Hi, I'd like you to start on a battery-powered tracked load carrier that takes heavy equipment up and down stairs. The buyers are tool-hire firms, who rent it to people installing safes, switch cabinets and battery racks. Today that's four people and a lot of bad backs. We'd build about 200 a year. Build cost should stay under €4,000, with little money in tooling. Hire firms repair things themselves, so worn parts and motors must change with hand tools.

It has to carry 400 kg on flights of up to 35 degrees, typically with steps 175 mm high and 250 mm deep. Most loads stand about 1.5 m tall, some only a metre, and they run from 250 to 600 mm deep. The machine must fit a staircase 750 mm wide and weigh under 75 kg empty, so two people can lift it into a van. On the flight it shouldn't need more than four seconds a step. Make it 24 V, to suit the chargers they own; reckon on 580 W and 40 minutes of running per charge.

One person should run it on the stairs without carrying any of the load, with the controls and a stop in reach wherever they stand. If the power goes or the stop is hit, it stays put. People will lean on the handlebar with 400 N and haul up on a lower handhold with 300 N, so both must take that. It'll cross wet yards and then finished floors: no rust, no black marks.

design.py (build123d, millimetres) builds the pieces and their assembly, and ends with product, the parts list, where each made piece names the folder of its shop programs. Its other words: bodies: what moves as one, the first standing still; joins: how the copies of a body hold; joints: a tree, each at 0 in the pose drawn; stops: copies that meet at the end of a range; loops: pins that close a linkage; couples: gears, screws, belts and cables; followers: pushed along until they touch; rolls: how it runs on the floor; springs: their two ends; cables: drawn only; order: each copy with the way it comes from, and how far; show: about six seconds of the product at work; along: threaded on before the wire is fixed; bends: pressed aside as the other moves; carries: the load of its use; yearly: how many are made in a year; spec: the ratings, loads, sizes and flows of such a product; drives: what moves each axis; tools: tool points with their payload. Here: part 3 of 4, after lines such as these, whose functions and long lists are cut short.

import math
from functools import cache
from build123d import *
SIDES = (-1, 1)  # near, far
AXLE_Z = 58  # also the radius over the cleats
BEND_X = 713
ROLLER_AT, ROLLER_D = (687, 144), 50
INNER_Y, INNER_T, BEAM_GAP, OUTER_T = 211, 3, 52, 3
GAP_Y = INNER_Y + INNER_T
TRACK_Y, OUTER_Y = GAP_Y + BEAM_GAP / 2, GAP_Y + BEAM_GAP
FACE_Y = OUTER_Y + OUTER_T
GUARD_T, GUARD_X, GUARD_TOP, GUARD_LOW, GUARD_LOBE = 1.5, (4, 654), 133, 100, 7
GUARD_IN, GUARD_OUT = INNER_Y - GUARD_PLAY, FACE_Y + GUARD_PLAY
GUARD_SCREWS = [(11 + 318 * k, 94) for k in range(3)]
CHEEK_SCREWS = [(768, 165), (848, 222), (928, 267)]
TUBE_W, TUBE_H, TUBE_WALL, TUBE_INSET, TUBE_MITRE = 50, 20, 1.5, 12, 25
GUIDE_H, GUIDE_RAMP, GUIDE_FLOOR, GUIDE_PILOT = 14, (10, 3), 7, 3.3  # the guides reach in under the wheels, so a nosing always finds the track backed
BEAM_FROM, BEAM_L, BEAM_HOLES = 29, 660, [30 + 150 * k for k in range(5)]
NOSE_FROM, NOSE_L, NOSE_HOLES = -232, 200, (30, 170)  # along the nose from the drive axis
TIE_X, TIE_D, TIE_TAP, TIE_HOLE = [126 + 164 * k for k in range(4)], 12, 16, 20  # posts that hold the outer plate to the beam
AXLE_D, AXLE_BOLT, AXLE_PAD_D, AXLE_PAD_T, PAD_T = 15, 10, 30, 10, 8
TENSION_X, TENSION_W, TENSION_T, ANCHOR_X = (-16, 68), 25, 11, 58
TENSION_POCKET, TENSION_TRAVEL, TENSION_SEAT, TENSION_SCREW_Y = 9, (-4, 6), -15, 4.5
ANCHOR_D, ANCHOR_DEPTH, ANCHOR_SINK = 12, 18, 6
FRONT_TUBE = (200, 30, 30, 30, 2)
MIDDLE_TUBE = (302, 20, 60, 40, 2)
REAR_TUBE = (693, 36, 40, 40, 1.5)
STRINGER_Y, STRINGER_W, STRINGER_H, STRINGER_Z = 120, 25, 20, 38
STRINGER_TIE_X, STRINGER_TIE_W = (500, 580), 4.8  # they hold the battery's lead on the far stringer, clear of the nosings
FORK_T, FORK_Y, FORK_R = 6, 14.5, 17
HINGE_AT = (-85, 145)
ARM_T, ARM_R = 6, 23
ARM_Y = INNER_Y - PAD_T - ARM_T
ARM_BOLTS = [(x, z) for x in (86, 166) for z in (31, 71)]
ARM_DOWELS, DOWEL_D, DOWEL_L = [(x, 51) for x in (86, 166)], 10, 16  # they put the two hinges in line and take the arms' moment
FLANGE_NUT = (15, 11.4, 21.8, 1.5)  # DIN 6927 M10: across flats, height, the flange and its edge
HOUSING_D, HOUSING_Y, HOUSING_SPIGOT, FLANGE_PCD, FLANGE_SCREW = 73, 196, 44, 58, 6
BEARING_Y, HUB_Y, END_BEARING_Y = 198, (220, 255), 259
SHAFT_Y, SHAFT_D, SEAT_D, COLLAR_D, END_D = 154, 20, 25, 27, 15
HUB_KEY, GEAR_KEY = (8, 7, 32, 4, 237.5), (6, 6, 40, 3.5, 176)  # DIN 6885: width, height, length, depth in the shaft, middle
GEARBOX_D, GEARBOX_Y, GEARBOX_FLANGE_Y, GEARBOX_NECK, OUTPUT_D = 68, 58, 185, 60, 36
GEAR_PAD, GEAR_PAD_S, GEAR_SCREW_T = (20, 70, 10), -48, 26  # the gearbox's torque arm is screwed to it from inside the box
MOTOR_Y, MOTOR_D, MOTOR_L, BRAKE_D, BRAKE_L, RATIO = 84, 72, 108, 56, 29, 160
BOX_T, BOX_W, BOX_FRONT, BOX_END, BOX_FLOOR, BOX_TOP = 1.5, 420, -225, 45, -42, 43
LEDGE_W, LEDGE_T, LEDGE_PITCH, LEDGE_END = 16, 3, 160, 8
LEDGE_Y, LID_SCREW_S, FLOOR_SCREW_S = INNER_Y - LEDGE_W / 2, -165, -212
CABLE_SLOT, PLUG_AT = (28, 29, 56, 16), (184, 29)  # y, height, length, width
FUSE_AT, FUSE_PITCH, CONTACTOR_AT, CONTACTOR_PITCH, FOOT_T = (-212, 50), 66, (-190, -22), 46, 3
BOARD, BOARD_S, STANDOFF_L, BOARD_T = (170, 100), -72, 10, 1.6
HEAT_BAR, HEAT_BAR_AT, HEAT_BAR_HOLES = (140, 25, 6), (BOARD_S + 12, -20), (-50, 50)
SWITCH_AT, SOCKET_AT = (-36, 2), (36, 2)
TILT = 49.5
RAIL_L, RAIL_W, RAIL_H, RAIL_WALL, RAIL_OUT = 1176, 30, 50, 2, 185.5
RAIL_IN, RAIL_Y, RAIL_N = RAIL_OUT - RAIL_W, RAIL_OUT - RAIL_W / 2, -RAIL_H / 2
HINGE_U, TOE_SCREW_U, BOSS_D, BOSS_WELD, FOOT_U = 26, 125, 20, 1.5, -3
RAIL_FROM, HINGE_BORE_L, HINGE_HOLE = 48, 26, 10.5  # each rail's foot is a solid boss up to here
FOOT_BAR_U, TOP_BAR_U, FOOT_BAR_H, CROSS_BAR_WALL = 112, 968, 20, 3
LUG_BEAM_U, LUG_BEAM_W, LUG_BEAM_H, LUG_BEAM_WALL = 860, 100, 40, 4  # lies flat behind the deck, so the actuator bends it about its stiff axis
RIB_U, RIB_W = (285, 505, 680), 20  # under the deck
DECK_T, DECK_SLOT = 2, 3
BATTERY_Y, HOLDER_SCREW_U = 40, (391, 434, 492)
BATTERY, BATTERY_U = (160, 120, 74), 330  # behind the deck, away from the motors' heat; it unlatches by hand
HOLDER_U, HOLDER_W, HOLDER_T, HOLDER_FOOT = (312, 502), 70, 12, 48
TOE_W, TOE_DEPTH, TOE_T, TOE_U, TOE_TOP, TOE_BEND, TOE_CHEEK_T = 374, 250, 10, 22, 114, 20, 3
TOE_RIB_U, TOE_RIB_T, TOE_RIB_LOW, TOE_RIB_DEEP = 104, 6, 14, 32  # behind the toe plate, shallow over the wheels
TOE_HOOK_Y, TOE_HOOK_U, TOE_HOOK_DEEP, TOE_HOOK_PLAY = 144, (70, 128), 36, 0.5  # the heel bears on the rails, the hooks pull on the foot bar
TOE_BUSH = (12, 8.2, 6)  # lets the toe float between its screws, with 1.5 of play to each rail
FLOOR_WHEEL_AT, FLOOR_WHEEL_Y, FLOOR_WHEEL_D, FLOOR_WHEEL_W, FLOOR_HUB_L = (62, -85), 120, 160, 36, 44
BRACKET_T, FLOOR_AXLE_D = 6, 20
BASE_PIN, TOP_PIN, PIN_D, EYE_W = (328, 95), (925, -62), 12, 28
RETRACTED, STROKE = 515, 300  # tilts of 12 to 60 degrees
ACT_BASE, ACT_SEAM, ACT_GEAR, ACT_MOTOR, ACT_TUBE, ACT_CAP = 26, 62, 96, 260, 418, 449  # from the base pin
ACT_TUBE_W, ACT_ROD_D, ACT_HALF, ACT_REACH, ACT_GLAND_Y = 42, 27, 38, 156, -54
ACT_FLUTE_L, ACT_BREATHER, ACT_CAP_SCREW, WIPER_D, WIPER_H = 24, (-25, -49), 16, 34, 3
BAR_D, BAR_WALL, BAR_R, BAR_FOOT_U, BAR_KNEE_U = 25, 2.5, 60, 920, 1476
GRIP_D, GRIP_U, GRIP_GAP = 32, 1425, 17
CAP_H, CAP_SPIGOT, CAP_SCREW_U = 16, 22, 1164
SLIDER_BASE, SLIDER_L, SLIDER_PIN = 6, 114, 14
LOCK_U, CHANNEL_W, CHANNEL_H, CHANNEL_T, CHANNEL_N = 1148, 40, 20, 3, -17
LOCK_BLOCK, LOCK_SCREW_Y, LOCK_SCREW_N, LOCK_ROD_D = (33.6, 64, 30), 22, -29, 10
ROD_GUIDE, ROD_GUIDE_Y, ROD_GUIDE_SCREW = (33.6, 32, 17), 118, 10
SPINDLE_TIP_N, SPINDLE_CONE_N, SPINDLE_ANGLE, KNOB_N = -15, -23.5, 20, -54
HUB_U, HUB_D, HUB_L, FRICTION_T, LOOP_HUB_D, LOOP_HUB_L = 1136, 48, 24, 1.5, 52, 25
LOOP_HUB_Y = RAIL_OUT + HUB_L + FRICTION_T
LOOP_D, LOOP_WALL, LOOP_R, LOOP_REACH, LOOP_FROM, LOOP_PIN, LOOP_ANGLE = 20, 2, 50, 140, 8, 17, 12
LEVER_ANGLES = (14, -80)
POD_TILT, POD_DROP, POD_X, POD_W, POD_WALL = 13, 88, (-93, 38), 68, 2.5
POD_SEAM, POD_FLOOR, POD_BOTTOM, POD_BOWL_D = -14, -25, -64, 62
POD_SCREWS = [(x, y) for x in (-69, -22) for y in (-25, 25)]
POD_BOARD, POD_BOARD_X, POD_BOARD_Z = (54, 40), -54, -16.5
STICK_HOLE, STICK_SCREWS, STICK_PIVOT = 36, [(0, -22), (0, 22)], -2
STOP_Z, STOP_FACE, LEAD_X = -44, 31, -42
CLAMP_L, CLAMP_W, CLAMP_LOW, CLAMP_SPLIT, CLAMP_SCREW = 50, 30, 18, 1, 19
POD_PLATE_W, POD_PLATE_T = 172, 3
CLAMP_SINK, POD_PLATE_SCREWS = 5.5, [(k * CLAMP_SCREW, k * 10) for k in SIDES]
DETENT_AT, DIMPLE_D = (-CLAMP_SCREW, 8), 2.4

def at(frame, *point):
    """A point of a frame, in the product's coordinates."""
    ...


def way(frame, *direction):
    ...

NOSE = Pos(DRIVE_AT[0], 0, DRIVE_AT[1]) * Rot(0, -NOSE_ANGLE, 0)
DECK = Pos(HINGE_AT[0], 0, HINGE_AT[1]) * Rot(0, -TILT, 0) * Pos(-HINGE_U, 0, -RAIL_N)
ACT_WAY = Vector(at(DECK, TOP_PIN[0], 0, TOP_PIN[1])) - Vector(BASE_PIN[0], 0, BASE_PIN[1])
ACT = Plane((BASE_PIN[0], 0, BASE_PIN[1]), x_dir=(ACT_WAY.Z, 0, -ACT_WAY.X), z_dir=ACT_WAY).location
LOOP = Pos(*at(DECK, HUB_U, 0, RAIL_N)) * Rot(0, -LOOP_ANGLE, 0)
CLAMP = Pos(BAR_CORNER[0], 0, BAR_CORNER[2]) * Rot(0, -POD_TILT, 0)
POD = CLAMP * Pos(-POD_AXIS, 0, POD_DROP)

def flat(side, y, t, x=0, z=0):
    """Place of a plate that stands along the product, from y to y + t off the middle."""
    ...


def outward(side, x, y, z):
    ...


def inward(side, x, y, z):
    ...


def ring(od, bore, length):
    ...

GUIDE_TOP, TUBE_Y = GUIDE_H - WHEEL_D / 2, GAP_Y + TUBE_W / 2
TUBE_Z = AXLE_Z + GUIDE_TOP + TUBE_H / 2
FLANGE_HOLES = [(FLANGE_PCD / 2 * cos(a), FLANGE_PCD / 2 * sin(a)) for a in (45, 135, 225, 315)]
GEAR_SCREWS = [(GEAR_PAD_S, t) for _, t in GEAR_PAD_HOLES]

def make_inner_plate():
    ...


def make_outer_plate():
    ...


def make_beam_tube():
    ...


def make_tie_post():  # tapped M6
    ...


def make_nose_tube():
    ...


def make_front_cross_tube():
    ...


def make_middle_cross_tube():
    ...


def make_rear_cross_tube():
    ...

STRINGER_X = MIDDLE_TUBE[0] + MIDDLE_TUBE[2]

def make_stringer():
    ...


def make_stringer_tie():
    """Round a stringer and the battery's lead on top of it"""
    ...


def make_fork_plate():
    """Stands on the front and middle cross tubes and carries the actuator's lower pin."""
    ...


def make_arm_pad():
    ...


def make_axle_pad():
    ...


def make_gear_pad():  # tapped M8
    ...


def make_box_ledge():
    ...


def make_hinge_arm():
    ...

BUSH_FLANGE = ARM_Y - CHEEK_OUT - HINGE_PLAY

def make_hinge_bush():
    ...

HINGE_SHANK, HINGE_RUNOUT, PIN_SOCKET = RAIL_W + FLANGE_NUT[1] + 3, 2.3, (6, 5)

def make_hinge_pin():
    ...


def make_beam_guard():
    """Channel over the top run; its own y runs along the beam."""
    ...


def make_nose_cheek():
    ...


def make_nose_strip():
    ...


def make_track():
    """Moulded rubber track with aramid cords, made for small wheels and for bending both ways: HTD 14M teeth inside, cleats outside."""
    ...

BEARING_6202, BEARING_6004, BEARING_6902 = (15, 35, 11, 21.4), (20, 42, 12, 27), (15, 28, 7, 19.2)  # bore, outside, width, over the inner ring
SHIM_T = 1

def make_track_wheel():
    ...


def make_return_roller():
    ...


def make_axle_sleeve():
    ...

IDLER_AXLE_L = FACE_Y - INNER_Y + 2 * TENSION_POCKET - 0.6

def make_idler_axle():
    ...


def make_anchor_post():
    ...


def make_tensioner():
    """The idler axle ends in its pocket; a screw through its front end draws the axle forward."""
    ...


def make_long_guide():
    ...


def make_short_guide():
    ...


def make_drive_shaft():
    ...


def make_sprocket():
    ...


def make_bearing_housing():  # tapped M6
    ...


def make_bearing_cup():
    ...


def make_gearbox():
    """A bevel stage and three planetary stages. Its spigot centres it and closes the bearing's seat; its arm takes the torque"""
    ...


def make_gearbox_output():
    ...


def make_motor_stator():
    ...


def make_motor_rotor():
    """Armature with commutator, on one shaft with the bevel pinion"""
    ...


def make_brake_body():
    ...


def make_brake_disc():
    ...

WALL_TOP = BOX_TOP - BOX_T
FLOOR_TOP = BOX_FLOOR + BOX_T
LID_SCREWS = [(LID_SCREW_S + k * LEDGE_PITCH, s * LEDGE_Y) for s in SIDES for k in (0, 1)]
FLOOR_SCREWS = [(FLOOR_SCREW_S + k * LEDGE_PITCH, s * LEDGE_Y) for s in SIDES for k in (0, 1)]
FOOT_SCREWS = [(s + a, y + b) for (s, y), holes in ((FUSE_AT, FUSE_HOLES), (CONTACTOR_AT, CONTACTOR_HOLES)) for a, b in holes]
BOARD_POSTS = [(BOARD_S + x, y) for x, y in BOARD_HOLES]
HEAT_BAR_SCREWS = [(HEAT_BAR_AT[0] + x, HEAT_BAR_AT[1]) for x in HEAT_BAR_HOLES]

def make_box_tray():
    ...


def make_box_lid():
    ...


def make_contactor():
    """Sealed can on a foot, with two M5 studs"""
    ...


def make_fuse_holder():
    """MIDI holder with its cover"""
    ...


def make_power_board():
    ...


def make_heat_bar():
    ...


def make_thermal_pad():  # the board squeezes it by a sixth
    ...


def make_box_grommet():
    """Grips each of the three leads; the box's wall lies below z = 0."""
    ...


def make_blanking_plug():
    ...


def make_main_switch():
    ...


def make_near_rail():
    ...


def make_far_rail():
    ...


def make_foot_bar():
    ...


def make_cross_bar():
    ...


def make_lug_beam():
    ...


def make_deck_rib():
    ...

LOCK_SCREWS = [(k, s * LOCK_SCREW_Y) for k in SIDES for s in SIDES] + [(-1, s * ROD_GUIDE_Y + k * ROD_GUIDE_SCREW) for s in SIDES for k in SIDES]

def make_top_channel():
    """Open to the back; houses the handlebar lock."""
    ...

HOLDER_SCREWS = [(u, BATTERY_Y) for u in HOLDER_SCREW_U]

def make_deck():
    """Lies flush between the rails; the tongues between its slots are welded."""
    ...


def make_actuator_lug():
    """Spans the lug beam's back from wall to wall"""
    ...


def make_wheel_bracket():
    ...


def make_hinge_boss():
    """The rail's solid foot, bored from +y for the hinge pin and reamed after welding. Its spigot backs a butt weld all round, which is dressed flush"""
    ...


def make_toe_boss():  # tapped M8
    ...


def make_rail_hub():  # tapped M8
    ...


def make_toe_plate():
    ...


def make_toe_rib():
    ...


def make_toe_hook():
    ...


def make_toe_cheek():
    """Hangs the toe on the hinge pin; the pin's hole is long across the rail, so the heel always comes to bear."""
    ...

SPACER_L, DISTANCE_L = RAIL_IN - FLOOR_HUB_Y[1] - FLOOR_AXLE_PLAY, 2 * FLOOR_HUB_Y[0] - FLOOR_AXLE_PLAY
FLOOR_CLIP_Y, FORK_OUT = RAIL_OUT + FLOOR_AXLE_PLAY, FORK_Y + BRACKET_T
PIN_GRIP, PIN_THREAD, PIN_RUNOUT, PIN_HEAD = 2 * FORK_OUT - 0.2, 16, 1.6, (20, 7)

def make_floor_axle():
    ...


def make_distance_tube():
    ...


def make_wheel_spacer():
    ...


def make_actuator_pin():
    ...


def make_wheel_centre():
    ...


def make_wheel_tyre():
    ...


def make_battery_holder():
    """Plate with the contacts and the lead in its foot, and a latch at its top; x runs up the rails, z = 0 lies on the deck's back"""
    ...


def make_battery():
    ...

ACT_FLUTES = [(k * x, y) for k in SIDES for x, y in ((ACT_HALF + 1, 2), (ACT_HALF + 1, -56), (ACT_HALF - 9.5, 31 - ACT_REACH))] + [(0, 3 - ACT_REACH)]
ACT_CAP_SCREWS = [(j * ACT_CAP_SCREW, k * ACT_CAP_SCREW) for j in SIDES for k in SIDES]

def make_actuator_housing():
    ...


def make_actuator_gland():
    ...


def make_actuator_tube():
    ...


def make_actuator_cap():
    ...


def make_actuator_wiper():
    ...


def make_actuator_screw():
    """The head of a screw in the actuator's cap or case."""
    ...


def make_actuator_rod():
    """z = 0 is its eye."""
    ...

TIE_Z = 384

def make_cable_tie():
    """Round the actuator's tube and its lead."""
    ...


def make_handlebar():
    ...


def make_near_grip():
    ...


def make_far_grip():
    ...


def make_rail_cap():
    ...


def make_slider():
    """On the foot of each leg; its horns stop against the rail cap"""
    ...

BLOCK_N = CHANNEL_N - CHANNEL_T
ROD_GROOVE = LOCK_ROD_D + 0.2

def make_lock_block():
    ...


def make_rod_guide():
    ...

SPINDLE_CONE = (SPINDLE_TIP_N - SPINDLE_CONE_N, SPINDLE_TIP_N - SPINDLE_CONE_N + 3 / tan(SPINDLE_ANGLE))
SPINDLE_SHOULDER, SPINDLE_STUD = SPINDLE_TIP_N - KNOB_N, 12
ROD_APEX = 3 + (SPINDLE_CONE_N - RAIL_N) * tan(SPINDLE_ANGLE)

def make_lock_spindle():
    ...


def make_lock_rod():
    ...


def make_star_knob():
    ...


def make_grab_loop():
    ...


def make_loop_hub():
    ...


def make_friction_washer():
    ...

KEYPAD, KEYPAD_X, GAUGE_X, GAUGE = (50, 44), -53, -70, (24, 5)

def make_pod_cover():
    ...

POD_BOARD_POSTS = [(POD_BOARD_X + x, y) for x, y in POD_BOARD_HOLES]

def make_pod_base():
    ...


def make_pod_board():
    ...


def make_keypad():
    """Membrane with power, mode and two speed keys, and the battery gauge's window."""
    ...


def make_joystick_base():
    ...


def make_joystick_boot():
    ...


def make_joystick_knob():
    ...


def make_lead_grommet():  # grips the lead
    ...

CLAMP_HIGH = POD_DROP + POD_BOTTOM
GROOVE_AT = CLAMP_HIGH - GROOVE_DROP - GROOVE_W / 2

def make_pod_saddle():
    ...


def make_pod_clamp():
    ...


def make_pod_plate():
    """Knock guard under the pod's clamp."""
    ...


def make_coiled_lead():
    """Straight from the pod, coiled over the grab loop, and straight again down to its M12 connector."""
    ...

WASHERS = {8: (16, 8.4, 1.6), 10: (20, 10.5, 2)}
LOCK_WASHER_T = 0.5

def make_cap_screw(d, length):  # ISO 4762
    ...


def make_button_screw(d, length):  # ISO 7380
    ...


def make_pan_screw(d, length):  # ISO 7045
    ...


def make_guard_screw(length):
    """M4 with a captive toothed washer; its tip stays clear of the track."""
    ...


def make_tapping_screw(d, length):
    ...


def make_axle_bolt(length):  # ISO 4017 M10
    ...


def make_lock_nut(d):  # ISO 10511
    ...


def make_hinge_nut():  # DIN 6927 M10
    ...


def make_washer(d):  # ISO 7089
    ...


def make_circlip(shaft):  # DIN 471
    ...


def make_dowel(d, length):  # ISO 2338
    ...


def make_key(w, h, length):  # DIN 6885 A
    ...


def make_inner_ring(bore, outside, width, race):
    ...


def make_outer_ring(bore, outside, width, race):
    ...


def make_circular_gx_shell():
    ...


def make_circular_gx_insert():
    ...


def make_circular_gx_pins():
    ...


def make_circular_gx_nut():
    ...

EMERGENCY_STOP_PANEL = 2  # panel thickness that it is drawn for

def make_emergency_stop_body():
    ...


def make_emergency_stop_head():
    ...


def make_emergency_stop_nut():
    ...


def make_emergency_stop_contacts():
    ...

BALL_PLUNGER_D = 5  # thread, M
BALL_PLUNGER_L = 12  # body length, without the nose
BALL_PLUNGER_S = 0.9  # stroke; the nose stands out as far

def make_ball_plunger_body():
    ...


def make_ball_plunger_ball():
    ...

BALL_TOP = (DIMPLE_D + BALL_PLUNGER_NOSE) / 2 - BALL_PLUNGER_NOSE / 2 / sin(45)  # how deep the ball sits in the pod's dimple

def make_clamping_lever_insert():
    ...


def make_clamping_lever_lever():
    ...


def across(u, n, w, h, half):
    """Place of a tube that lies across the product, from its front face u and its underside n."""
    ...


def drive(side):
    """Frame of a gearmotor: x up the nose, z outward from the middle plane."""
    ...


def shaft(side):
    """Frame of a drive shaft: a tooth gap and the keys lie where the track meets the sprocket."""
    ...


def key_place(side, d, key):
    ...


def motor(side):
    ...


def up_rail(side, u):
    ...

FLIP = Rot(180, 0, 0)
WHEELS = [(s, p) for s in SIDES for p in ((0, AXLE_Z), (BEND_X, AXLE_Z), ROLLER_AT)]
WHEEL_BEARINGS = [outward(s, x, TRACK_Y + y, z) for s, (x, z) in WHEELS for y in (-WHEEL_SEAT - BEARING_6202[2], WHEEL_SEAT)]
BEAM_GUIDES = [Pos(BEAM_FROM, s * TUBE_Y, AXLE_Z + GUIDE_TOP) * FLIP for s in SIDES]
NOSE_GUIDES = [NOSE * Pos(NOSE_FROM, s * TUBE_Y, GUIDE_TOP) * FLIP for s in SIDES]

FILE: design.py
TENSIONERS = [place for s in SIDES for place in (inward(s, 0, INNER_Y, AXLE_Z), outward(s, 0, FACE_Y, AXLE_Z))]
ACT_PINS = [Pos(BASE_PIN[0], 0, BASE_PIN[1]), DECK * Pos(TOP_PIN[0], 0, TOP_PIN[1])]
FRONT_WALL = NOSE * Plane((BOX_FRONT, 0, 0), x_dir=(0, 1, 0), z_dir=(-1, 0, 0)).location
END_WALL = NOSE * Plane.YZ.offset(BOX_END).location
STOP = POD * Plane((STOP_FACE, 0, STOP_Z), x_dir=(0, 1, 0), z_dir=(1, 0, 0)).location
DETENT = CLAMP * Pos(*DETENT_AT, CLAMP_HIGH)
CHARGER = END_WALL * Pos(*SOCKET_AT, -BOX_T)
HOLDER = DECK * Pos(0, BATTERY_Y, -DECK_T) * FLIP
LEVERS = [LOOP * Rot(0, LOOP_ANGLE - a, 0) * outward(s, 0, LOOP_HUB_Y + LOOP_HUB_L, 0) for s, a in zip(SIDES, LEVER_ANGLES)]
BOARD_Z = BOX_FLOOR + STANDOFF_L

if __name__ == "__main__":
    inner_plate, outer_plate, beam_tube, nose_tube, stringer = make_inner_plate(), make_outer_plate(), make_beam_tube(), make_nose_tube(), make_stringer()
    fork_plate, arm_pad, axle_pad, box_ledge, hinge_arm = make_fork_plate(), make_arm_pad(), make_axle_pad(), make_box_ledge(), make_hinge_arm()
    beam_guard, nose_cheek, nose_strip, track, track_wheel = make_beam_guard(), make_nose_cheek(), make_nose_strip(), make_track(), make_track_wheel()
    tensioner, sprocket, drive_shaft, wheel_bracket = make_tensioner(), make_sprocket(), make_drive_shaft(), make_wheel_bracket()
    tie_post, tie_screw, guard_screw, actuator_screw = make_tie_post(), make_cap_screw(6, 16), make_guard_screw(5), make_actuator_screw()
    deck_rib, box_screw, floor_screw, lock_nut_m4 = make_deck_rib(), make_pan_screw(4, 6), make_button_screw(4, 12), make_lock_nut(4)
    wheel_inner, wheel_outer, shim = make_inner_ring(*BEARING_6202), make_outer_ring(*BEARING_6202), ring(21, AXLE_D, SHIM_T)
    guide_screw, arm_screw, flange_screw = make_tapping_screw(4.2, 13), make_cap_screw(8, 16), make_button_screw(FLANGE_SCREW, 16)
    assembly = Compound(children=[
        *[flat(s, INNER_Y, INNER_T) * inner_plate for s in SIDES],  # Inner plate
        *[flat(s, OUTER_Y, OUTER_T) * outer_plate for s in SIDES],  # Outer plate
        *[Pos(BEAM_FROM, s * TUBE_Y, TUBE_Z) * beam_tube for s in SIDES],  # Beam tube
        *[outward(s, x, GAP_Y, TUBE_Z) * tie_post for s in SIDES for x in TIE_X],  # Tie post
        *[inward(s, x, INNER_Y, TUBE_Z) * tie_screw for s in SIDES for x in TIE_X],  # Tie screw
        *[NOSE * Pos(NOSE_FROM, s * TUBE_Y, GUIDE_TOP + TUBE_H / 2) * nose_tube for s in SIDES],  # Nose tube
        across(*FRONT_TUBE[:4], INNER_Y) * make_front_cross_tube(),  # Front cross tube-1
        across(*MIDDLE_TUBE[:4], INNER_Y) * make_middle_cross_tube(),  # Middle cross tube-1
        across(*REAR_TUBE[:4], INNER_Y) * make_rear_cross_tube(),  # Rear cross tube-1
        *[Pos(STRINGER_X, s * STRINGER_Y, STRINGER_Z + STRINGER_H / 2) * stringer for s in SIDES],  # Stringer
        *[Pos(x - STRINGER_TIE_W / 2, STRINGER_Y, STRINGER_Z) * Plane.YZ.location * make_stringer_tie() for x in STRINGER_TIE_X],  # Stringer tie
        *[flat(s, FORK_Y, FORK_T) * fork_plate for s in SIDES],  # Fork plate
        *[flat(s, INNER_Y - PAD_T, PAD_T) * arm_pad for s in SIDES],  # Arm pad
        *[flat(s, INNER_Y - AXLE_PAD_T, AXLE_PAD_T, BEND_X, AXLE_Z) * axle_pad for s in SIDES],  # Axle pad
        *[drive(s) * Pos(GEAR_PAD_S, 0, INNER_Y - GEAR_PAD[2]) * make_gear_pad() for s in SIDES],  # Gear pad
        *[NOSE * Pos(x, s * LEDGE_Y, z) * box_ledge for s in SIDES for x, z in ((FLOOR_SCREW_S, FLOOR_TOP), (LID_SCREW_S, WALL_TOP - LEDGE_T))],  # Box ledge
        *[flat(s, ARM_Y, ARM_T) * hinge_arm for s in SIDES],  # Hinge arm

        *[inward(s, x, INNER_Y, z) * make_dowel(DOWEL_D, DOWEL_L) for s in SIDES for x, z in ARM_DOWELS],  # Arm dowel
        *[inward(s, x, ARM_Y, z) * make_washer(8) for s in SIDES for x, z in ARM_BOLTS],  # Arm washer
        *[inward(s, x, ARM_Y - WASHERS[8][2], z) * arm_screw for s in SIDES for x, z in ARM_BOLTS],  # Arm screw
        *[outward(s, HINGE_AT[0], ARM_Y - BUSH_FLANGE, HINGE_AT[1]) * make_hinge_bush() for s in SIDES],  # Hinge bush
        *[Pos(0, s * (INNER_Y + FACE_Y) / 2) * Rot(0, 0, -90) * beam_guard for s in SIDES],  # Beam guard
        *[Pos(0, s * (INNER_Y + FACE_Y) / 2) * nose_strip for s in SIDES],  # Nose strip
        *[flat(s, y, GUARD_T) * nose_cheek for s in SIDES for y in (GUARD_IN - GUARD_T, GUARD_OUT)],  # Nose cheek
        *[inward(s, x, GUARD_IN - GUARD_T, z) * guard_screw for s in SIDES for x, z in GUARD_SCREWS + CHEEK_SCREWS],  # Inner guard screw
        *[outward(s, x, GUARD_OUT + GUARD_T, z) * guard_screw for s in SIDES for x, z in GUARD_SCREWS + CHEEK_SCREWS],  # Outer guard screw

        *[flat(s, TRACK_Y, 0) * track for s in SIDES],  # Track
        *[outward(s, x, TRACK_Y, AXLE_Z) * track_wheel for s in SIDES for x in (0, BEND_X)],  # Track wheel
        *[outward(s, ROLLER_AT[0], TRACK_Y, ROLLER_AT[1]) * make_return_roller() for s in SIDES],  # Return roller
        *[place * wheel_inner for place in WHEEL_BEARINGS],  # Wheel bearing inner
        *[place * wheel_outer for place in WHEEL_BEARINGS],  # Wheel bearing outer
        *[outward(s, x, y, z) * shim for s, (x, z) in WHEELS for y in (GAP_Y, OUTER_Y - SHIM_T)],  # Shim ring
        *[outward(s, x, GAP_Y, z) * make_axle_sleeve() for s, (x, z) in WHEELS if x],  # Axle sleeve
        *[outward(s, x, FACE_Y, z) * make_washer(10) for s, (x, z) in WHEELS if x],  # Axle washer
        *[inward(s, ROLLER_AT[0], INNER_Y, ROLLER_AT[1]) * make_washer(10) for s in SIDES],  # Axle washer
        *[outward(s, BEND_X, FACE_Y + WASHERS[10][2], AXLE_Z) * make_axle_bolt(70) for s in SIDES],  # Bend bolt
        *[outward(s, ROLLER_AT[0], FACE_Y + WASHERS[10][2], ROLLER_AT[1]) * make_axle_bolt(75) for s in SIDES],  # Roller bolt
        *[inward(s, ROLLER_AT[0], INNER_Y - WASHERS[10][2], ROLLER_AT[1]) * make_lock_nut(10) for s in SIDES],  # Roller nut
        *[outward(s, 0, (INNER_Y + FACE_Y - IDLER_AXLE_L) / 2, AXLE_Z) * make_idler_axle() for s in SIDES],  # Idler axle
        *[outward(s, ANCHOR_X, GAP_Y, AXLE_Z) * make_anchor_post() for s in SIDES],  # Anchor post
        *[place * tensioner for place in TENSIONERS],  # Tensioner
        *[place * Pos(ANCHOR_X, 0, TENSION_T - ANCHOR_SINK) * make_cap_screw(6, 20) for place in TENSIONERS],  # Anchor screw
        *[place * Pos(TENSION_SEAT, 0, TENSION_SCREW_Y) * Rot(0, -90, 0) * make_cap_screw(5, 25) for place in TENSIONERS],  # Tension screw
        *[place * make_long_guide() for place in BEAM_GUIDES],  # Long guide
        *[place * make_short_guide() for place in NOSE_GUIDES],  # Short guide
        *[place * Pos(x, 0, GUIDE_FLOOR) * guide_screw for place in BEAM_GUIDES for x in BEAM_HOLES],  # Guide screw
        *[place * Pos(x, 0, GUIDE_FLOOR) * guide_screw for place in NOSE_GUIDES for x in NOSE_HOLES],  # Guide screw

        *[shaft(s) * drive_shaft for s in SIDES],  # Drive shaft
        *[shaft(s) * sprocket for s in SIDES],  # Sprocket
        *[key_place(s, SEAT_D, HUB_KEY) * make_key(*HUB_KEY[:3]) for s in SIDES],  # Sprocket key
        *[key_place(s, SHAFT_D, GEAR_KEY) * make_key(*GEAR_KEY[:3]) for s in SIDES],  # Gearbox key
        *[shaft(s) * Pos(0, 0, HUB_Y[1]) * make_circlip(SEAT_D) for s in SIDES],  # Sprocket circlip
        *[drive(s) * make_bearing_housing() for s in SIDES],  # Bearing housing
        *[drive(s) * Pos(0, 0, BEARING_Y) * make_inner_ring(*BEARING_6004) for s in SIDES],  # Drive bearing inner
        *[drive(s) * Pos(0, 0, BEARING_Y) * make_outer_ring(*BEARING_6004) for s in SIDES],  # Drive bearing outer
        *[drive(s) * make_bearing_cup() for s in SIDES],  # Bearing cup
        *[drive(s) * Pos(0, 0, END_BEARING_Y) * make_inner_ring(*BEARING_6902) for s in SIDES],  # End bearing inner
        *[drive(s) * Pos(0, 0, END_BEARING_Y) * make_outer_ring(*BEARING_6902) for s in SIDES],  # End bearing outer
        *[drive(s) * Pos(*p, GAP_Y) * flange_screw for s in SIDES for p in FLANGE_HOLES],  # Flange screw
        *[drive(s) * make_gearbox() for s in SIDES],  # Gearbox
        *[drive(s) * Pos(*p, GEARBOX_FLANGE_Y) * FLIP * make_cap_screw(8, 25) for s in SIDES for p in GEAR_SCREWS],  # Gearbox screw
        *[shaft(s) * make_gearbox_output() for s in SIDES],  # Gearbox output
        *[motor(s) * make_motor_stator() for s in SIDES],  # Motor stator
        *[motor(s) * make_motor_rotor() for s in SIDES],  # Motor rotor
        *[motor(s) * Pos(0, 0, MOTOR_L) * make_brake_body() for s in SIDES],  # Brake body
        *[motor(s) * Pos(0, 0, MOTOR_L) * make_brake_disc() for s in SIDES],  # Brake disc

        NOSE * make_box_tray(),  # Box tray-1
        NOSE * make_box_lid(),  # Box lid-1
        *[NOSE * Pos(*p, BOX_FLOOR) * FLIP * box_screw for p in FLOOR_SCREWS + HEAT_BAR_SCREWS],  # Box screw
        *[NOSE * Pos(*p, BOX_TOP) * box_screw for p in LID_SCREWS],  # Box screw
        NOSE * Pos(*FUSE_AT, FLOOR_TOP) * make_fuse_holder(),  # Fuse holder-1
        NOSE * Pos(*CONTACTOR_AT, FLOOR_TOP) * make_contactor(),  # Contactor-1
        *[NOSE * Pos(*p, BOX_FLOOR) * FLIP * floor_screw for p in FOOT_SCREWS],  # Floor screw
        *[NOSE * Pos(*p, FLOOR_TOP + FOOT_T) * lock_nut_m4 for p in FOOT_SCREWS],  # Floor nut
        NOSE * Pos(BOARD_S, 0, BOARD_Z) * make_power_board(),  # Power board-1
        *[NOSE * Pos(*p, BOX_FLOOR) * ring(4.2, 3, STANDOFF_L) for p in BOARD_POSTS],  # Standoff
        *[NOSE * Pos(*p, BOARD_Z + BOARD_T) * make_button_screw(3, 6) for p in BOARD_POSTS],  # Board screw
        NOSE * Pos(*HEAT_BAR_AT, FLOOR_TOP) * make_heat_bar(),  # Heat bar-1
        NOSE * Pos(*HEAT_BAR_AT, FLOOR_TOP + HEAT_BAR[2]) * make_thermal_pad(),  # Thermal pad-1
        FRONT_WALL * Pos(CABLE_SLOT[0], -CABLE_SLOT[1]) * make_box_grommet(),  # Box grommet-1
        FRONT_WALL * Pos(PLUG_AT[0], -PLUG_AT[1]) * make_blanking_plug(),  # Blanking plug-1
        END_WALL * Pos(*SWITCH_AT) * make_main_switch(),  # Main switch-1
        CHARGER * make_circular_gx_shell(),  # Charging socket-1
        CHARGER * make_circular_gx_insert(),  # Socket insert-1
        CHARGER * make_circular_gx_pins(),  # Socket pins-1
        CHARGER * Pos(0, 0, BOX_T - 2) * make_circular_gx_nut(),  # Socket nut-1

        DECK * Pos(0, -RAIL_Y, RAIL_N) * make_near_rail(),  # Near rail-1
        DECK * Pos(0, RAIL_Y, RAIL_N) * make_far_rail(),  # Far rail-1
        DECK * across(FOOT_BAR_U, -FOOT_BAR_H, RAIL_W, FOOT_BAR_H, RAIL_IN) * make_foot_bar(),  # Foot bar-1
        DECK * across(LUG_BEAM_U, -LUG_BEAM_H - DECK_T, LUG_BEAM_W, LUG_BEAM_H, RAIL_IN) * make_lug_beam(),  # Lug beam-1
        DECK * across(TOP_BAR_U, -RAIL_H, RAIL_W, RAIL_H, RAIL_IN) * make_cross_bar(),  # Cross bar-1
        DECK * Pos(LOCK_U, 0, CHANNEL_N) * Rot(0, 0, 90) * FLIP * make_top_channel(),  # Top channel-1
        DECK * Pos(0, 0, -DECK_T) * make_deck(),  # Deck-1
        *[DECK * across(u, -DECK_T - RIB_W, RIB_W, RIB_W, RAIL_IN) * deck_rib for u in RIB_U],  # Deck rib
        *[DECK * flat(s, FORK_Y, BRACKET_T) * make_actuator_lug() for s in SIDES],  # Actuator lug
        *[DECK * flat(s, y, BRACKET_T) * wheel_bracket for s in SIDES for y in (RAIL_IN, RAIL_OUT - BRACKET_T)],  # Wheel bracket
        *[DECK * Pos(0, s * RAIL_Y, RAIL_N) * Rot(90 - 90 * s, 0, 0) * make_hinge_boss() for s in SIDES],  # Hinge boss
        *[DECK * outward(s, TOE_SCREW_U, RAIL_IN, RAIL_N) * make_toe_boss() for s in SIDES],  # Toe boss
        *[DECK * outward(s, HUB_U, RAIL_OUT, RAIL_N) * make_rail_hub() for s in SIDES],  # Rail hub
        DECK * make_toe_plate(),  # Toe plate-1
        DECK * Plane.YZ.offset(TOE_RIB_U).location * make_toe_rib(),  # Toe rib-1
        *[DECK * flat(s, TOE_W / 2, TOE_CHEEK_T) * make_toe_cheek() for s in SIDES],  # Toe cheek
        *[DECK * flat(s, TOE_HOOK_Y, TOE_RIB_T) * make_toe_hook() for s in SIDES],  # Toe hook
        *[DECK * outward(s, TOE_SCREW_U, RAIL_OUT, RAIL_N) * ring(*TOE_BUSH) for s in SIDES],  # Toe bush
        *[DECK * outward(s, TOE_SCREW_U, RAIL_OUT + TOE_BUSH[2], RAIL_N) * make_button_screw(8, 20) for s in SIDES],  # Toe screw
        *[DECK * outward(s, HINGE_U, RAIL_OUT, RAIL_N) * make_hinge_pin() for s in SIDES],  # Hinge pin
        *[DECK * inward(s, HINGE_U, RAIL_IN, RAIL_N) * make_hinge_nut() for s in SIDES],  # Hinge nut
        *[DECK * outward(s, FLOOR_WHEEL_AT[0], FLOOR_WHEEL_Y, FLOOR_WHEEL_AT[1]) * make_wheel_centre() for s in SIDES],  # Wheel centre
        *[DECK * outward(s, FLOOR_WHEEL_AT[0], FLOOR_WHEEL_Y, FLOOR_WHEEL_AT[1]) * make_wheel_tyre() for s in SIDES],  # Wheel tyre
        DECK * outward(1, FLOOR_WHEEL_AT[0], 0, FLOOR_WHEEL_AT[1]) * make_floor_axle(),  # Floor axle-1
        DECK * outward(1, FLOOR_WHEEL_AT[0], -DISTANCE_L / 2, FLOOR_WHEEL_AT[1]) * make_distance_tube(),  # Distance tube-1
        *[DECK * outward(s, FLOOR_WHEEL_AT[0], RAIL_IN - SPACER_L, FLOOR_WHEEL_AT[1]) * make_wheel_spacer() for s in SIDES],  # Wheel spacer
        *[DECK * outward(s, FLOOR_WHEEL_AT[0], FLOOR_CLIP_Y, FLOOR_WHEEL_AT[1]) * make_circlip(FLOOR_AXLE_D) for s in SIDES],  # Axle circlip
        HOLDER * make_battery_holder(),  # Battery holder-1
        HOLDER * Pos(BATTERY_U, 0, HOLDER_T) * make_battery(),  # Battery-1
        *[DECK * Pos(*p) * make_button_screw(5, 12) for p in HOLDER_SCREWS],  # Deck screw

        ACT * make_actuator_housing(),  # Actuator housing-1
        ACT * Pos(0, ACT_GLAND_Y, ACT_MOTOR + 8) * make_actuator_gland(),  # Actuator gland-1
        ACT * Pos(0, 0, ACT_GEAR) * make_actuator_tube(),  # Actuator tube-1
        ACT * Pos(0, 0, ACT_TUBE) * make_actuator_cap(),  # Actuator cap-1
        ACT * Pos(0, 0, ACT_CAP) * make_actuator_wiper(),  # Actuator wiper-1
        *[ACT * Pos(*p, ACT_CAP) * actuator_screw for p in ACT_CAP_SCREWS],  # Actuator screw
        *[ACT * Pos(*p, ACT_BASE + ACT_FLUTE_L) * FLIP * actuator_screw for p in ACT_FLUTES],  # Actuator screw
        ACT * Pos(0, 0, ACT_WAY.length) * make_actuator_rod(),  # Actuator rod-1
        ACT * Pos(0, 0, TIE_Z) * make_cable_tie(),  # Cable tie-1
        *[place * outward(-1, 0, FORK_OUT, 0) * make_actuator_pin() for place in ACT_PINS],  # Actuator pin
        *[place * outward(1, 0, FORK_OUT, 0) * make_washer(10) for place in ACT_PINS],  # Pin washer
        *[place * outward(1, 0, FORK_OUT + WASHERS[10][2], 0) * make_lock_nut(10) for place in ACT_PINS],  # Pin nut

        make_handlebar(),  # Handlebar-1
        make_near_grip(),  # Near grip-1
        make_far_grip(),  # Far grip-1
        *[up_rail(s, RAIL_L) * make_rail_cap() for s in SIDES],  # Rail cap
        *[DECK * Pos(CAP_SCREW_U, s * RAIL_Y, -RAIL_H) * FLIP * make_tapping_screw(3.5, 12) for s in SIDES],  # Cap screw
        *[up_rail(s, BAR_FOOT_U) * make_slider() for s in SIDES],  # Slider
        *[DECK * Pos(BAR_FOOT_U + SLIDER_PIN, s * RAIL_Y, RAIL_N - 20) * ring(5, 3, 40) for s in SIDES],  # Slider pin
        DECK * Pos(LOCK_U, 0, BLOCK_N) * FLIP * make_lock_block(),  # Lock block-1
        *[DECK * Pos(LOCK_U, s * ROD_GUIDE_Y, BLOCK_N) * FLIP * make_rod_guide() for s in SIDES],  # Rod guide
        *[DECK * Pos(LOCK_U + k * CHANNEL_W / 2, y, LOCK_SCREW_N) * Rot(0, 90 * k, 0) * make_button_screw(5, 12) for k, y in LOCK_SCREWS],  # Lock screw
        *[DECK * outward(s, LOCK_U, ROD_APEX, RAIL_N) * make_lock_rod() for s in SIDES],  # Lock rod
        DECK * Pos(LOCK_U, 0, SPINDLE_TIP_N) * FLIP * make_lock_spindle(),  # Lock spindle-1
        DECK * Pos(LOCK_U, 0, KNOB_N) * FLIP * make_star_knob(),  # Star knob-1
        LOOP * make_grab_loop(),  # Grab loop-1
        *[LOOP * outward(s, 0, LOOP_HUB_Y, 0) * make_loop_hub() for s in SIDES],  # Loop hub
        *[LOOP * outward(s, LOOP_PIN, LOOP_HUB_Y, 0) * ring(4, 2.4, 24) for s in SIDES],  # Loop pin
        *[LOOP * outward(s, 0, LOOP_HUB_Y - FRICTION_T, 0) * make_friction_washer() for s in SIDES],  # Friction washer
        *[place * make_clamping_lever_insert() for place in LEVERS],  # Lever stud
        *[place * make_clamping_lever_lever() for place in LEVERS],  # Clamping lever

        CLAMP * flat(1, -CLAMP_W / 2, CLAMP_W) * make_pod_saddle(),  # Pod saddle-1
        CLAMP * FLIP * flat(1, -CLAMP_W / 2, CLAMP_W) * make_pod_clamp(),  # Pod clamp-1
        CLAMP * Pos(0, 0, -CLAMP_LOW - POD_PLATE_T) * make_pod_plate(),  # Pod plate-1
        *[CLAMP * Pos(k * CLAMP_SCREW, 0, CLAMP_SINK - CLAMP_LOW) * FLIP * make_cap_screw(5, 25) for k in SIDES],  # Clamp screw
        *[CLAMP * Pos(*p, -CLAMP_LOW - POD_PLATE_T) * FLIP * make_button_screw(4, 10) for p in POD_PLATE_SCREWS],  # Pod plate screw
        DETENT * make_ball_plunger_body(),  # Plunger body-1
        DETENT * Pos(0, 0, BALL_TOP - BALL_PLUNGER_S) * make_ball_plunger_ball(),  # Plunger ball-1
        POD * make_pod_base(),  # Pod base-1
        POD * make_pod_cover(),  # Pod cover-1
        *[POD * Pos(*p, POD_FLOOR) * FLIP * make_tapping_screw(2.9, 19) for p in POD_SCREWS],  # Pod screw
        POD * Pos(POD_BOARD_X, 0, POD_BOARD_Z) * make_pod_board(),  # Pod board-1
        *[POD * Pos(*p, POD_BOARD_Z + BOARD_T) * make_tapping_screw(2.9, 9.5) for p in POD_BOARD_POSTS],  # Pod board screw
        POD * Pos(KEYPAD_X, 0, 0) * make_keypad(),  # Keypad-1
        POD * make_joystick_base(),  # Joystick base-1
        POD * make_joystick_boot(),  # Joystick boot-1
        POD * make_joystick_knob(),  # Joystick knob-1
        *[POD * Pos(*p, -POD_WALL) * FLIP * make_button_screw(3, 8) for p in STICK_SCREWS],  # Joystick screw
        STOP * make_emergency_stop_body(),  # Stop button body-1
        STOP * make_emergency_stop_head(),  # Stop button head-1
        STOP * Pos(0, 0, EMERGENCY_STOP_PANEL - POD_WALL) * make_emergency_stop_nut(),  # Stop button nut-1
        STOP * make_emergency_stop_contacts(),  # Stop contacts-1
        POD * Pos(LEAD_X, 0, POD_FLOOR) * make_lead_grommet(),  # Lead grommet-1
        make_coiled_lead(),  # Coiled lead-1
    ])


# ---- Product
RED, GREY, BLACK = "#b9332d paint", "#c6c9cd paint", "#1d1d20 paint"
S235, S355, AL6061, AL5052, CRMO = "mild steel S235", "structural steel S355", "aluminium 6061-T6", "aluminium 5052-H32", "alloy steel 42CrMo4"
MADE = [
    (S235, RED, ["Beam tube", "Nose tube", "Rear cross tube", "Stringer", "Arm pad", "Axle pad", "Gear pad", "Box ledge"]),
    (S355, RED, ["Inner plate", "Front cross tube", "Middle cross tube", "Fork plate", "Hinge arm"]),
    (AL6061, RED, ["Outer plate", "Tie post"]),
    (AL5052, RED, ["Beam guard", "Nose strip", "Nose cheek"]),
    (S355, GREY, ["Toe plate", "Toe cheek", "Toe rib", "Toe hook"]),
    (S355, "zinc steel", ["Floor axle"]),
    (AL6061, GREY, ["Near rail", "Far rail", "Foot bar", "Cross bar", "Lug beam", "Deck rib", "Top channel", "Actuator lug", "Wheel bracket", "Hinge boss", "Toe boss", "Rail hub"]),
    (AL5052, GREY, ["Deck"]),
    (AL5052, "#b9bbbe paint", ["Box lid"]),
    (AL5052, "#3a3a3d paint", ["Box tray"]),
    (AL6061, "aluminium", ["Tensioner", "Bearing housing", "Loop hub", "Heat bar", "Distance tube"]),
    ("aluminium 7075-T6", "aluminium", ["Sprocket"]),
    (AL6061, "black anodised", ["Lock block", "Rod guide", "Pod saddle", "Pod clamp", "Pod plate"]),
    (AL6061, BLACK, ["Handlebar", "Grab loop"]),  # bent soft, then aged
    (CRMO, "zinc steel", ["Hinge pin", "Drive shaft", "Actuator pin"]),
    ("steel C45", "zinc steel", ["Idler axle", "Axle sleeve", "Anchor post", "Bearing cup", "Lock spindle", "Lock rod"]),
    ("phosphor bronze", "bronze", ["Hinge bush"]),
    ("acetal (POM)", "white plastic", ["Track wheel", "Return roller"]),
    ("acetal (POM)", "black plastic", ["Wheel spacer", "Rail cap", "Slider"]),
    ("HDPE", "black plastic", ["Long guide", "Short guide"]),
    ("PA12", "#26262a plastic", ["Pod base", "Pod cover"]),
    ("FR4", "green plastic", ["Power board", "Pod board"]),
]
STANDARD = {
    "Arm washer": "ISO7089 M8", "Arm screw": "ISO4762 M8x16", "Tie screw": "ISO4762 M6x16", "Axle washer": "ISO7089 M10", "Bend bolt": "ISO4017 M10x70",
    "Roller bolt": "ISO4017 M10x75", "Roller nut": "ISO7040 M10", "Anchor screw": "ISO4762 M6x20", "Tension screw": "ISO4762 M5x25", "Guide screw": "TAPPING 4.2x13",
    "Gearbox screw": "ISO4762 M8x25", "Flange screw": "ISO7380 M6x16", "Box screw": "ISO7045 M4x6", "Floor screw": "ISO7380 M4x12", "Floor nut": "ISO10511 M4",
    "Standoff": "STANDOFF M3x10", "Board screw": "ISO7380 M3x6", "Toe screw": "ISO7380 M8x20", "Pin washer": "ISO7089 M10", "Pin nut": "ISO7040 M10",
    "Deck screw": "ISO7380 M5x12", "Arm dowel": "ISO2338 10x16", "Cap screw": "TAPPING 3.5x12", "Lock screw": "ISO7380 M5x12", "Clamp screw": "ISO4762 M5x25",
    "Pod plate screw": "ISO7380 M4x10", "Pod screw": "TAPPING 2.9x19", "Pod board screw": "TAPPING 2.9x9.5", "Joystick screw": "ISO7380 M3x8",
    "Wheel bearing inner": "BEARING 6202", "Wheel bearing outer": "BEARING 6202", "Drive bearing inner": "BEARING 6004", "Drive bearing outer": "BEARING 6004",
    "End bearing inner": "BEARING 6902", "End bearing outer": "BEARING 6902",
}
GEARMOTOR = "brushed gear motor 24 V 250 W 3000 rpm, right-angle planetary gearbox 160:1, 100 N m, hollow output 20, with spring-applied brake 1 N m"
ACTUATOR = "electric linear actuator 24 V 12 A, 15000 N, 5 mm/s, stroke 300, with holding brake, limit switches and position potentiometer 10k"
PACK = "lithium-ion battery pack 24 V 18 Ah, 7S6P, 60 A peak, with protection board and thermistor, on a latching holder"
FLOOR_WHEEL = "solid wheel 160 x 36, bore 20, elastic rubber on nylon, 250 kg"
JOYSTICK = "Hall joystick 5 V, two axes, spring-centred"
STOP_BUTTON = "emergency stop button 16 mm, 30 mm head, twist release, 1 NC"
SOCKET = "GX aviation connector, 16 mm panel socket, 3 pins, 125 V, 7 A"
LEAD = "coiled cable set, 5 cores of 0.25 mm2, PUR, 4.6 mm, with moulded M12 in-line connector, 60 V 4 A"
PLUNGER = "ball plunger M5 x 12, slot, stainless steel, 6 to 12 N"
LEVER = "adjustable clamping lever M8 x 40, lever 63 mm, zinc, with stainless stud"


def thread(male, d, pitch, start, end):
    return {"male": male, "d": d, "pitch": pitch, "from": list(start), "to": list(end)}


def unit(name, material, finish, grams, **more):
    return {"bought": name, "material": material, "finish": finish, "grams": grams, **more}


UNITS = {
    "Track": unit("moulded rubber track belt, aramid cords, teeth HTD 14M, 48 wide, endless, 2240 long, 160 teeth, with cleats, non-marking", "rubber", "#2b2b2d rubber", 1500, flexible=True),
    "Gearbox": unit(GEARMOTOR, "steel", "bright steel", 1900),
    "Gearbox output": unit(GEARMOTOR, "steel", "bright steel", 800),
    "Motor stator": unit(GEARMOTOR, "steel", "black paint", 1200),
    "Motor rotor": unit(GEARMOTOR, "steel", "copper", 850),
    "Brake body": unit(GEARMOTOR, "steel", "zinc steel", 305),
    "Brake disc": unit(GEARMOTOR, "steel", "blackened steel", 25),
    "Actuator housing": unit(ACTUATOR, "aluminium", "#2a2b31 paint", 3350),
    "Actuator gland": unit(ACTUATOR, "brass", "nickel", 20),
    "Actuator tube": unit(ACTUATOR, "aluminium", "#8a8b8f paint", 650),
    "Actuator cap": unit(ACTUATOR, "aluminium", "#2a2b31 paint", 90),
    "Actuator wiper": unit(ACTUATOR, "TPU", "#2f5fb0 plastic", 1),
    "Actuator screw": unit(ACTUATOR, "steel", "zinc steel", 0.6),
    "Actuator rod": unit(ACTUATOR, "stainless steel", "chrome", 850),
    "Wheel centre": unit(FLOOR_WHEEL, "pa6", "black plastic", 230),
    "Wheel tyre": unit(FLOOR_WHEEL, "rubber", "#2b2b2d rubber", 370),
    "Battery": unit(PACK, "lithium cells", "black plastic", 2300),
    "Battery holder": unit(PACK, "pa6", "black plastic", 180, threads=[thread(False, 5, 0.8, (u, 0, 0), (u, 0, HOLDER_T)) for u in HOLDER_SCREW_U]),
    "Contactor": unit("sealed DC contactor, one pole, normally open, 100 A continuous, coil 24 V 0.25 A", "pa6", "black plastic", 190),
    "Fuse holder": unit("MIDI fuse holder with fuse 60 A 32 V", "pa6", "black plastic", 45),
    "Thermal pad": unit("thermal gap pad 25 x 140 x 3", "silicone", "grey silicone", 21, flexible=True),
    "Main switch": unit("round rocker switch, hole 20, on-off, 6 A 250 V", "pa6", "black plastic", 6),
    "Charging socket": unit(SOCKET, "zinc alloy, nickel plated", "nickel", 9.6, threads=[thread(True, 16, 1, (0, 0, 0), (0, 0, 11.5))]),
    "Socket insert": unit(SOCKET, "phenolic", "black plastic", 1.2),
    "Socket pins": unit(SOCKET, "brass, silver plated", "brass", 1.36),
    "Socket nut": unit(SOCKET, "brass, nickel plated", "nickel", 1.4, threads=[thread(False, 16, 1, (0, 0, 2), (0, 0, 4))]),
    "Box grommet": unit("oval split cable grommet with strain relief for three leads, for a 56 x 16 slot, 1.5 mm panel", "rubber", "black rubber", 5, flexible=True),
    "Blanking plug": unit("rubber blanking plug for a 10 mm hole", "rubber", "black rubber", 0.6, flexible=True),

    "Lead grommet": unit("rubber strain-relief grommet for an 8 mm hole, 8 x 4.4, 2.5 mm panel", "rubber", "black rubber", 0.4, flexible=True),
    "Cable tie": unit("cable tie 3.6 x 200", "pa6", "black plastic", 0.7, flexible=True),
    "Stringer tie": unit("cable tie 4.8 x 160", "pa6", "black plastic", 1, flexible=True),
    "Near grip": unit("foam grip tube 25 x 32", "foam", "#2c2c30 foam", 30, flexible=True),
    "Far grip": unit("foam grip tube 25 x 32", "foam", "#2c2c30 foam", 30, flexible=True),
    "Star knob": unit("star knob 40, M8 threaded bush, DIN 6336", "pa6", "#c8281e plastic", 20, threads=[thread(False, 8, 1.25, (0, 0, 0), (0, 0, 14))]),
    "Lever stud": unit(LEVER, "stainless steel", "bright steel", 28, threads=[thread(True, 8, 1.25, (0, 0, 0), (0, 0, -40))]),
    "Clamping lever": unit(LEVER, "zinc die casting", "black powder coat", 60),
    "Keypad": unit("membrane keypad, four keys and a clear window, self-adhesive", "PET", "#3c3d42 plastic", 3),
    "Joystick base": unit(JOYSTICK, "pa6", "black plastic", 50, threads=[thread(False, 3, 0.5, (*p, 0), (*p, 6.5)) for p in STICK_SCREWS]),
    "Joystick boot": unit(JOYSTICK, "rubber", "#2b2b2d rubber", 8, flexible=True),
    "Joystick knob": unit(JOYSTICK, "pa6", "#303034 plastic", 25),
    "Stop button body": unit(STOP_BUTTON, "pa6", "black plastic", 5, threads=[thread(True, 16, 1, (0, 0, -9.5), (0, 0, -0.5))]),
    "Stop button head": unit(STOP_BUTTON, "pa6", "red plastic", 6),
    "Stop button nut": unit(STOP_BUTTON, "pa6", "grey plastic", 1.5, threads=[thread(False, 16, 1, (0, 0, -5.9), (0, 0, -2))]),
    "Stop contacts": unit(STOP_BUTTON, "pa6", "grey plastic", 5),
    "Plunger body": unit(PLUNGER, "stainless steel", "bright steel", 1.4, threads=[thread(True, BALL_PLUNGER_D, 0.8, (0, 0, -BALL_PLUNGER_L), (0, 0, 0))]),
    "Plunger ball": unit(PLUNGER, "stainless steel", "bright steel", 0.11),
    "Coiled lead": unit(LEAD, "rubber", "black rubber", 115, flexible=True),
    "Shim ring": unit("shim ring 15 x 21 x 1, steel, DIN 988", "steel", "bright steel", 1.3),
    "Toe bush": unit("spacer sleeve 8.2 x 12 x 6, steel", "steel", "zinc steel", 2.8),
    "Friction washer": unit("friction lining ring 47 x 33 x 1.5, moulded, coefficient 0.45", "phenolic", "#3a3230 plastic", 2.5),
    **{f"{place} guard screw": unit("pan head screw M4 x 5 with captive toothed washer", "steel", "zinc steel", 1.5,
                                    threads=[thread(True, 4, 0.7, (0, 0, 0), (0, 0, LOCK_WASHER_T - 5))]) for place in ("Inner", "Outer")},
    "Hinge nut": unit("flange lock nut M10, all metal, class 8, zinc plated, DIN 6927", "steel", "zinc steel", 14, threads=[thread(False, 10, 1.5, (0, 0, 0), (0, 0, FLANGE_NUT[1]))]),
    "Sprocket key": unit("parallel key DIN6885 A 8 x 7 x 32, steel C45", "steel C45", "bright steel", 13),
    "Gearbox key": unit("parallel key DIN6885 A 6 x 6 x 40, steel C45", "steel C45", "bright steel", 11),
    "Sprocket circlip": unit("shaft circlip DIN 471 25 x 1.2, groove 23.9 x 1.3, zinc flake", "spring steel", "zinc steel", 1.84),
    "Axle circlip": unit("shaft circlip DIN 471 20 x 1.2, groove 19 x 1.3, zinc flake", "spring steel", "zinc steel", 1.31),
    "Slider pin": unit("spring pin ISO 8752 5 x 40, zinc flake", "spring steel", "zinc steel", 4),
    "Loop pin": unit("spring pin ISO 8752 4 x 24, zinc flake", "spring steel", "zinc steel", 1.5),
}
PIECES = {name: {"folder": name.lower().replace(" ", "_"), "material": material, "finish": finish} for material, finish, names in MADE for name in names}
PIECES["Lock spindle"]["threads"] = [thread(True, 12, 1.75, (0, 0, SPINDLE_CONE[1]), (0, 0, SPINDLE_SHOULDER))]
PIECES["Actuator pin"]["threads"] = [thread(True, 10, 1.5, (0, 0, -PIN_GRIP - PIN_THREAD), (0, 0, -PIN_GRIP - PIN_RUNOUT))]
PIECES["Hinge pin"]["threads"] = [thread(True, 10, 1.5, (0, 0, -HINGE_SHANK), (0, 0, -HINGE_BORE_L - HINGE_RUNOUT))]
PIECES["Lock block"]["threads"] = [thread(False, 12, 1.75, (0, 0, ROD_GROOVE), (0, 0, LOCK_BLOCK[2]))]
PIECES |= {name: {"bought": size} for name, size in STANDARD.items()} | UNITS
for name, size in STANDARD.items():
    if size.startswith(("ISO4762", "ISO7380")):
        PIECES[name]["finish"] = "zinc steel"  # zinc flake, as on the actuator's pins


def of(name, *numbers):
    return [f"{name}-{n}" for n in numbers]


def each(name, count, first=1):
    return of(name, *range(first, first + count))


def joined(a, bs, how):
    return [[a, b, how] for b in bs]


def put(copies, direction=None, travel=None, **more):
    return {"put": [copies] if isinstance(copies, str) else copies, **({"from": list(direction), "travel": travel} if direction else {}), **more}


def group(name, *steps):
    return {"group": name, "steps": list(steps)}


def times(direction, length):
    return [length * v for v in direction]


def hinge(name, on, point, axis=(0, 1, 0), **more):
    return {"name": name, "type": "hinge", "on": on, "moves": name, "at": list(point), "axis": list(axis), **more}


X, Y, Z = (1, 0, 0), (0, 1, 0), (0, 0, 1)
UPHILL, LID, RAILS, FRONT, POD_UP, POD_REAR, ROD = way(NOSE, *X), way(NOSE, *Z), way(DECK, *X), way(DECK, *Z), way(POD, *Z), way(POD, *X), way(ACT, *Z)
BELLY, BACK, POD_DOWN = times(LID, -1), times(FRONT, -1), times(POD_UP, -1)
BOTH = [(1, -1, "near"), (2, 1, "far")]  # number of the copy, side, name


def platform_angle(length):
    top, base = math.dist(at(DECK, TOP_PIN[0], 0, TOP_PIN[1])[::2], HINGE_AT), math.dist(BASE_PIN, HINGE_AT)
    opening = lambda a: math.degrees(math.acos((top ** 2 + base ** 2 - a ** 2) / (2 * top * base)))
    return opening(length) - opening(ACT_WAY.length)


STROKE_RANGE = [RETRACTED - ACT_WAY.length, RETRACTED + STROKE - ACT_WAY.length]
TILT_RANGE = [platform_angle(RETRACTED), platform_angle(RETRACTED + STROKE)]
BAR_RANGE = [RAIL_L + CAP_H - GRIP_U, RAIL_L - CAP_SPIGOT - BAR_FOOT_U - SLIDER_L]
LOOP_RANGE = [TILT - 180 - LOOP_ANGLE + math.degrees(math.asin((RAIL_H + LOOP_D) / 2 / (LOOP_REACH - 1))),
              TILT - LOOP_ANGLE - math.degrees(math.asin((BAR_D + LOOP_D) / 2 / LOOP_REACH))]

ACTUATOR_CASE = ["Actuator housing-1", "Actuator gland-1", "Actuator tube-1", "Actuator cap-1", "Actuator wiper-1", *each("Actuator screw", len(ACT_CAP_SCREWS + ACT_FLUTES))]
BODIES = {
    "chassis": ["Inner plate-1"],
    "platform": [*of("Near rail", 1), *of("Far rail", 1), "Foot bar-1", "Cross bar-1", "Lug beam-1", "Top channel-1", "Deck-1", *each("Wheel bracket", 4), "Toe plate-1",
                 "Toe rib-1", *each("Deck rib", 3), "Floor axle-1", "Distance tube-1",
                 *[c for name in ("Actuator lug", "Hinge boss", "Toe boss", "Rail hub", "Toe cheek", "Toe hook", "Toe bush", "Toe screw", "Hinge pin", "Hinge nut",
                                  "Wheel spacer", "Axle circlip", "Rail cap", "Cap screw", "Lock rod", "Rod guide", "Friction washer") for c in each(name, 2)],
                 "Battery holder-1", "Battery-1", *each("Deck screw", 3), "Actuator pin-2", "Pin washer-2", "Pin nut-2", "Lock block-1", *each("Lock screw", 8)],
    "actuator": [*ACTUATOR_CASE, "Cable tie-1"],
    "stroke": ["Actuator rod-1"],
    "handlebar": ["Handlebar-1", "Near grip-1", "Far grip-1", "Pod saddle-1", "Pod clamp-1", "Pod plate-1", "Plunger body-1",
                  *[c for name in ("Slider", "Slider pin", "Clamp screw", "Pod plate screw") for c in each(name, 2)]],
    "detent": ["Plunger ball-1"],
    "pod": ["Pod base-1", "Pod cover-1", "Pod board-1", "Keypad-1", "Joystick base-1", "Joystick boot-1", "Stop button body-1", "Stop button nut-1", "Stop contacts-1",
            "Lead grommet-1", *each("Pod screw", 4), *each("Pod board screw", 2), *each("Joystick screw", 2)],
    "stick": ["Joystick knob-1"],
    "stop button": ["Stop button head-1"],
    "lock knob": ["Lock spindle-1", "Star knob-1"],
    "grab loop": ["Grab loop-1", *each("Loop hub", 2), *each("Loop pin", 2)],
}
JOINTS = [
    hinge("platform", "chassis", (HINGE_AT[0], 0, HINGE_AT[1]), (0, -1, 0), range=TILT_RANGE),
    hinge("actuator", "chassis", (BASE_PIN[0], 0, BASE_PIN[1]), (0, -1, 0)),
    {"name": "stroke", "type": "slide", "on": "actuator", "moves": "stroke", "at": at(ACT, 0, 0, ACT_TUBE), "axis": ROD, "range": STROKE_RANGE},
    {"name": "lock knob", "type": "screw", "on": "platform", "moves": "lock knob", "at": at(DECK, LOCK_U, 0, KNOB_N), "axis": BACK, "pitch": 1.75, "range": [0, 12 * 360],
     "comes_out": True},
    {"name": "handlebar", "type": "slide", "on": "platform", "moves": "handlebar", "at": at(DECK, RAIL_L, 0, RAIL_N), "axis": RAILS, "range": BAR_RANGE,
     "after": {"lock knob": 360}, "holds_by": ["Lock rod-1", "Handlebar-1"]},
    hinge("grab loop", "platform", LOOP.position, (0, -1, 0), range=LOOP_RANGE, after={"near lever": 180, "far lever": 180}, holds_by=["Friction washer-1", "Loop hub-1"]),
    {"name": "pod", "type": "slide", "on": "handlebar", "moves": "pod", "at": at(CLAMP, 0, 0, GROOVE_AT), "axis": POD_REAR, "range": [0, POD_X[1] - POD_X[0]], "comes_out": True,
     "holds_by": ["Plunger ball-1", "Pod base-1"]},
    {"name": "detent", "type": "slide", "on": "handlebar", "moves": "detent", "at": list(DETENT.position), "axis": POD_DOWN,
     "range": [BALL_TOP - BALL_PLUNGER_S, BALL_TOP]},
    {"name": "stick", "type": "ball", "on": "pod", "moves": "stick", "at": at(POD, 0, 0, STICK_PIVOT), "axis": POD_UP,
     "range": [-18, 18], "holds_by": ["Joystick base-1", "Joystick knob-1"]},  # a gimbal that doesn't twist, centred by its own spring
    {"name": "stop button", "type": "slide", "on": "pod", "moves": "stop button", "at": list(STOP.position), "axis": times(POD_REAR, -1), "range": [0, 4],
     "holds_by": ["Stop button body-1", "Stop button head-1"]},
]
STOPS = [
    {"joint": "handlebar", "at": BAR_RANGE[0], "between": ["Near grip-1", "Rail cap-1"]}, {"joint": "handlebar", "at": BAR_RANGE[1], "between": ["Slider-1", "Rail cap-1"]},
    {"joint": "grab loop", "at": LOOP_RANGE[0], "between": ["Grab loop-1", "Near rail-1"]}, {"joint": "grab loop", "at": LOOP_RANGE[1], "between": ["Grab loop-1", "Handlebar-1"]},
    {"joint": "pod", "at": 0, "between": ["Pod base-1", "Pod saddle-1"]},
]
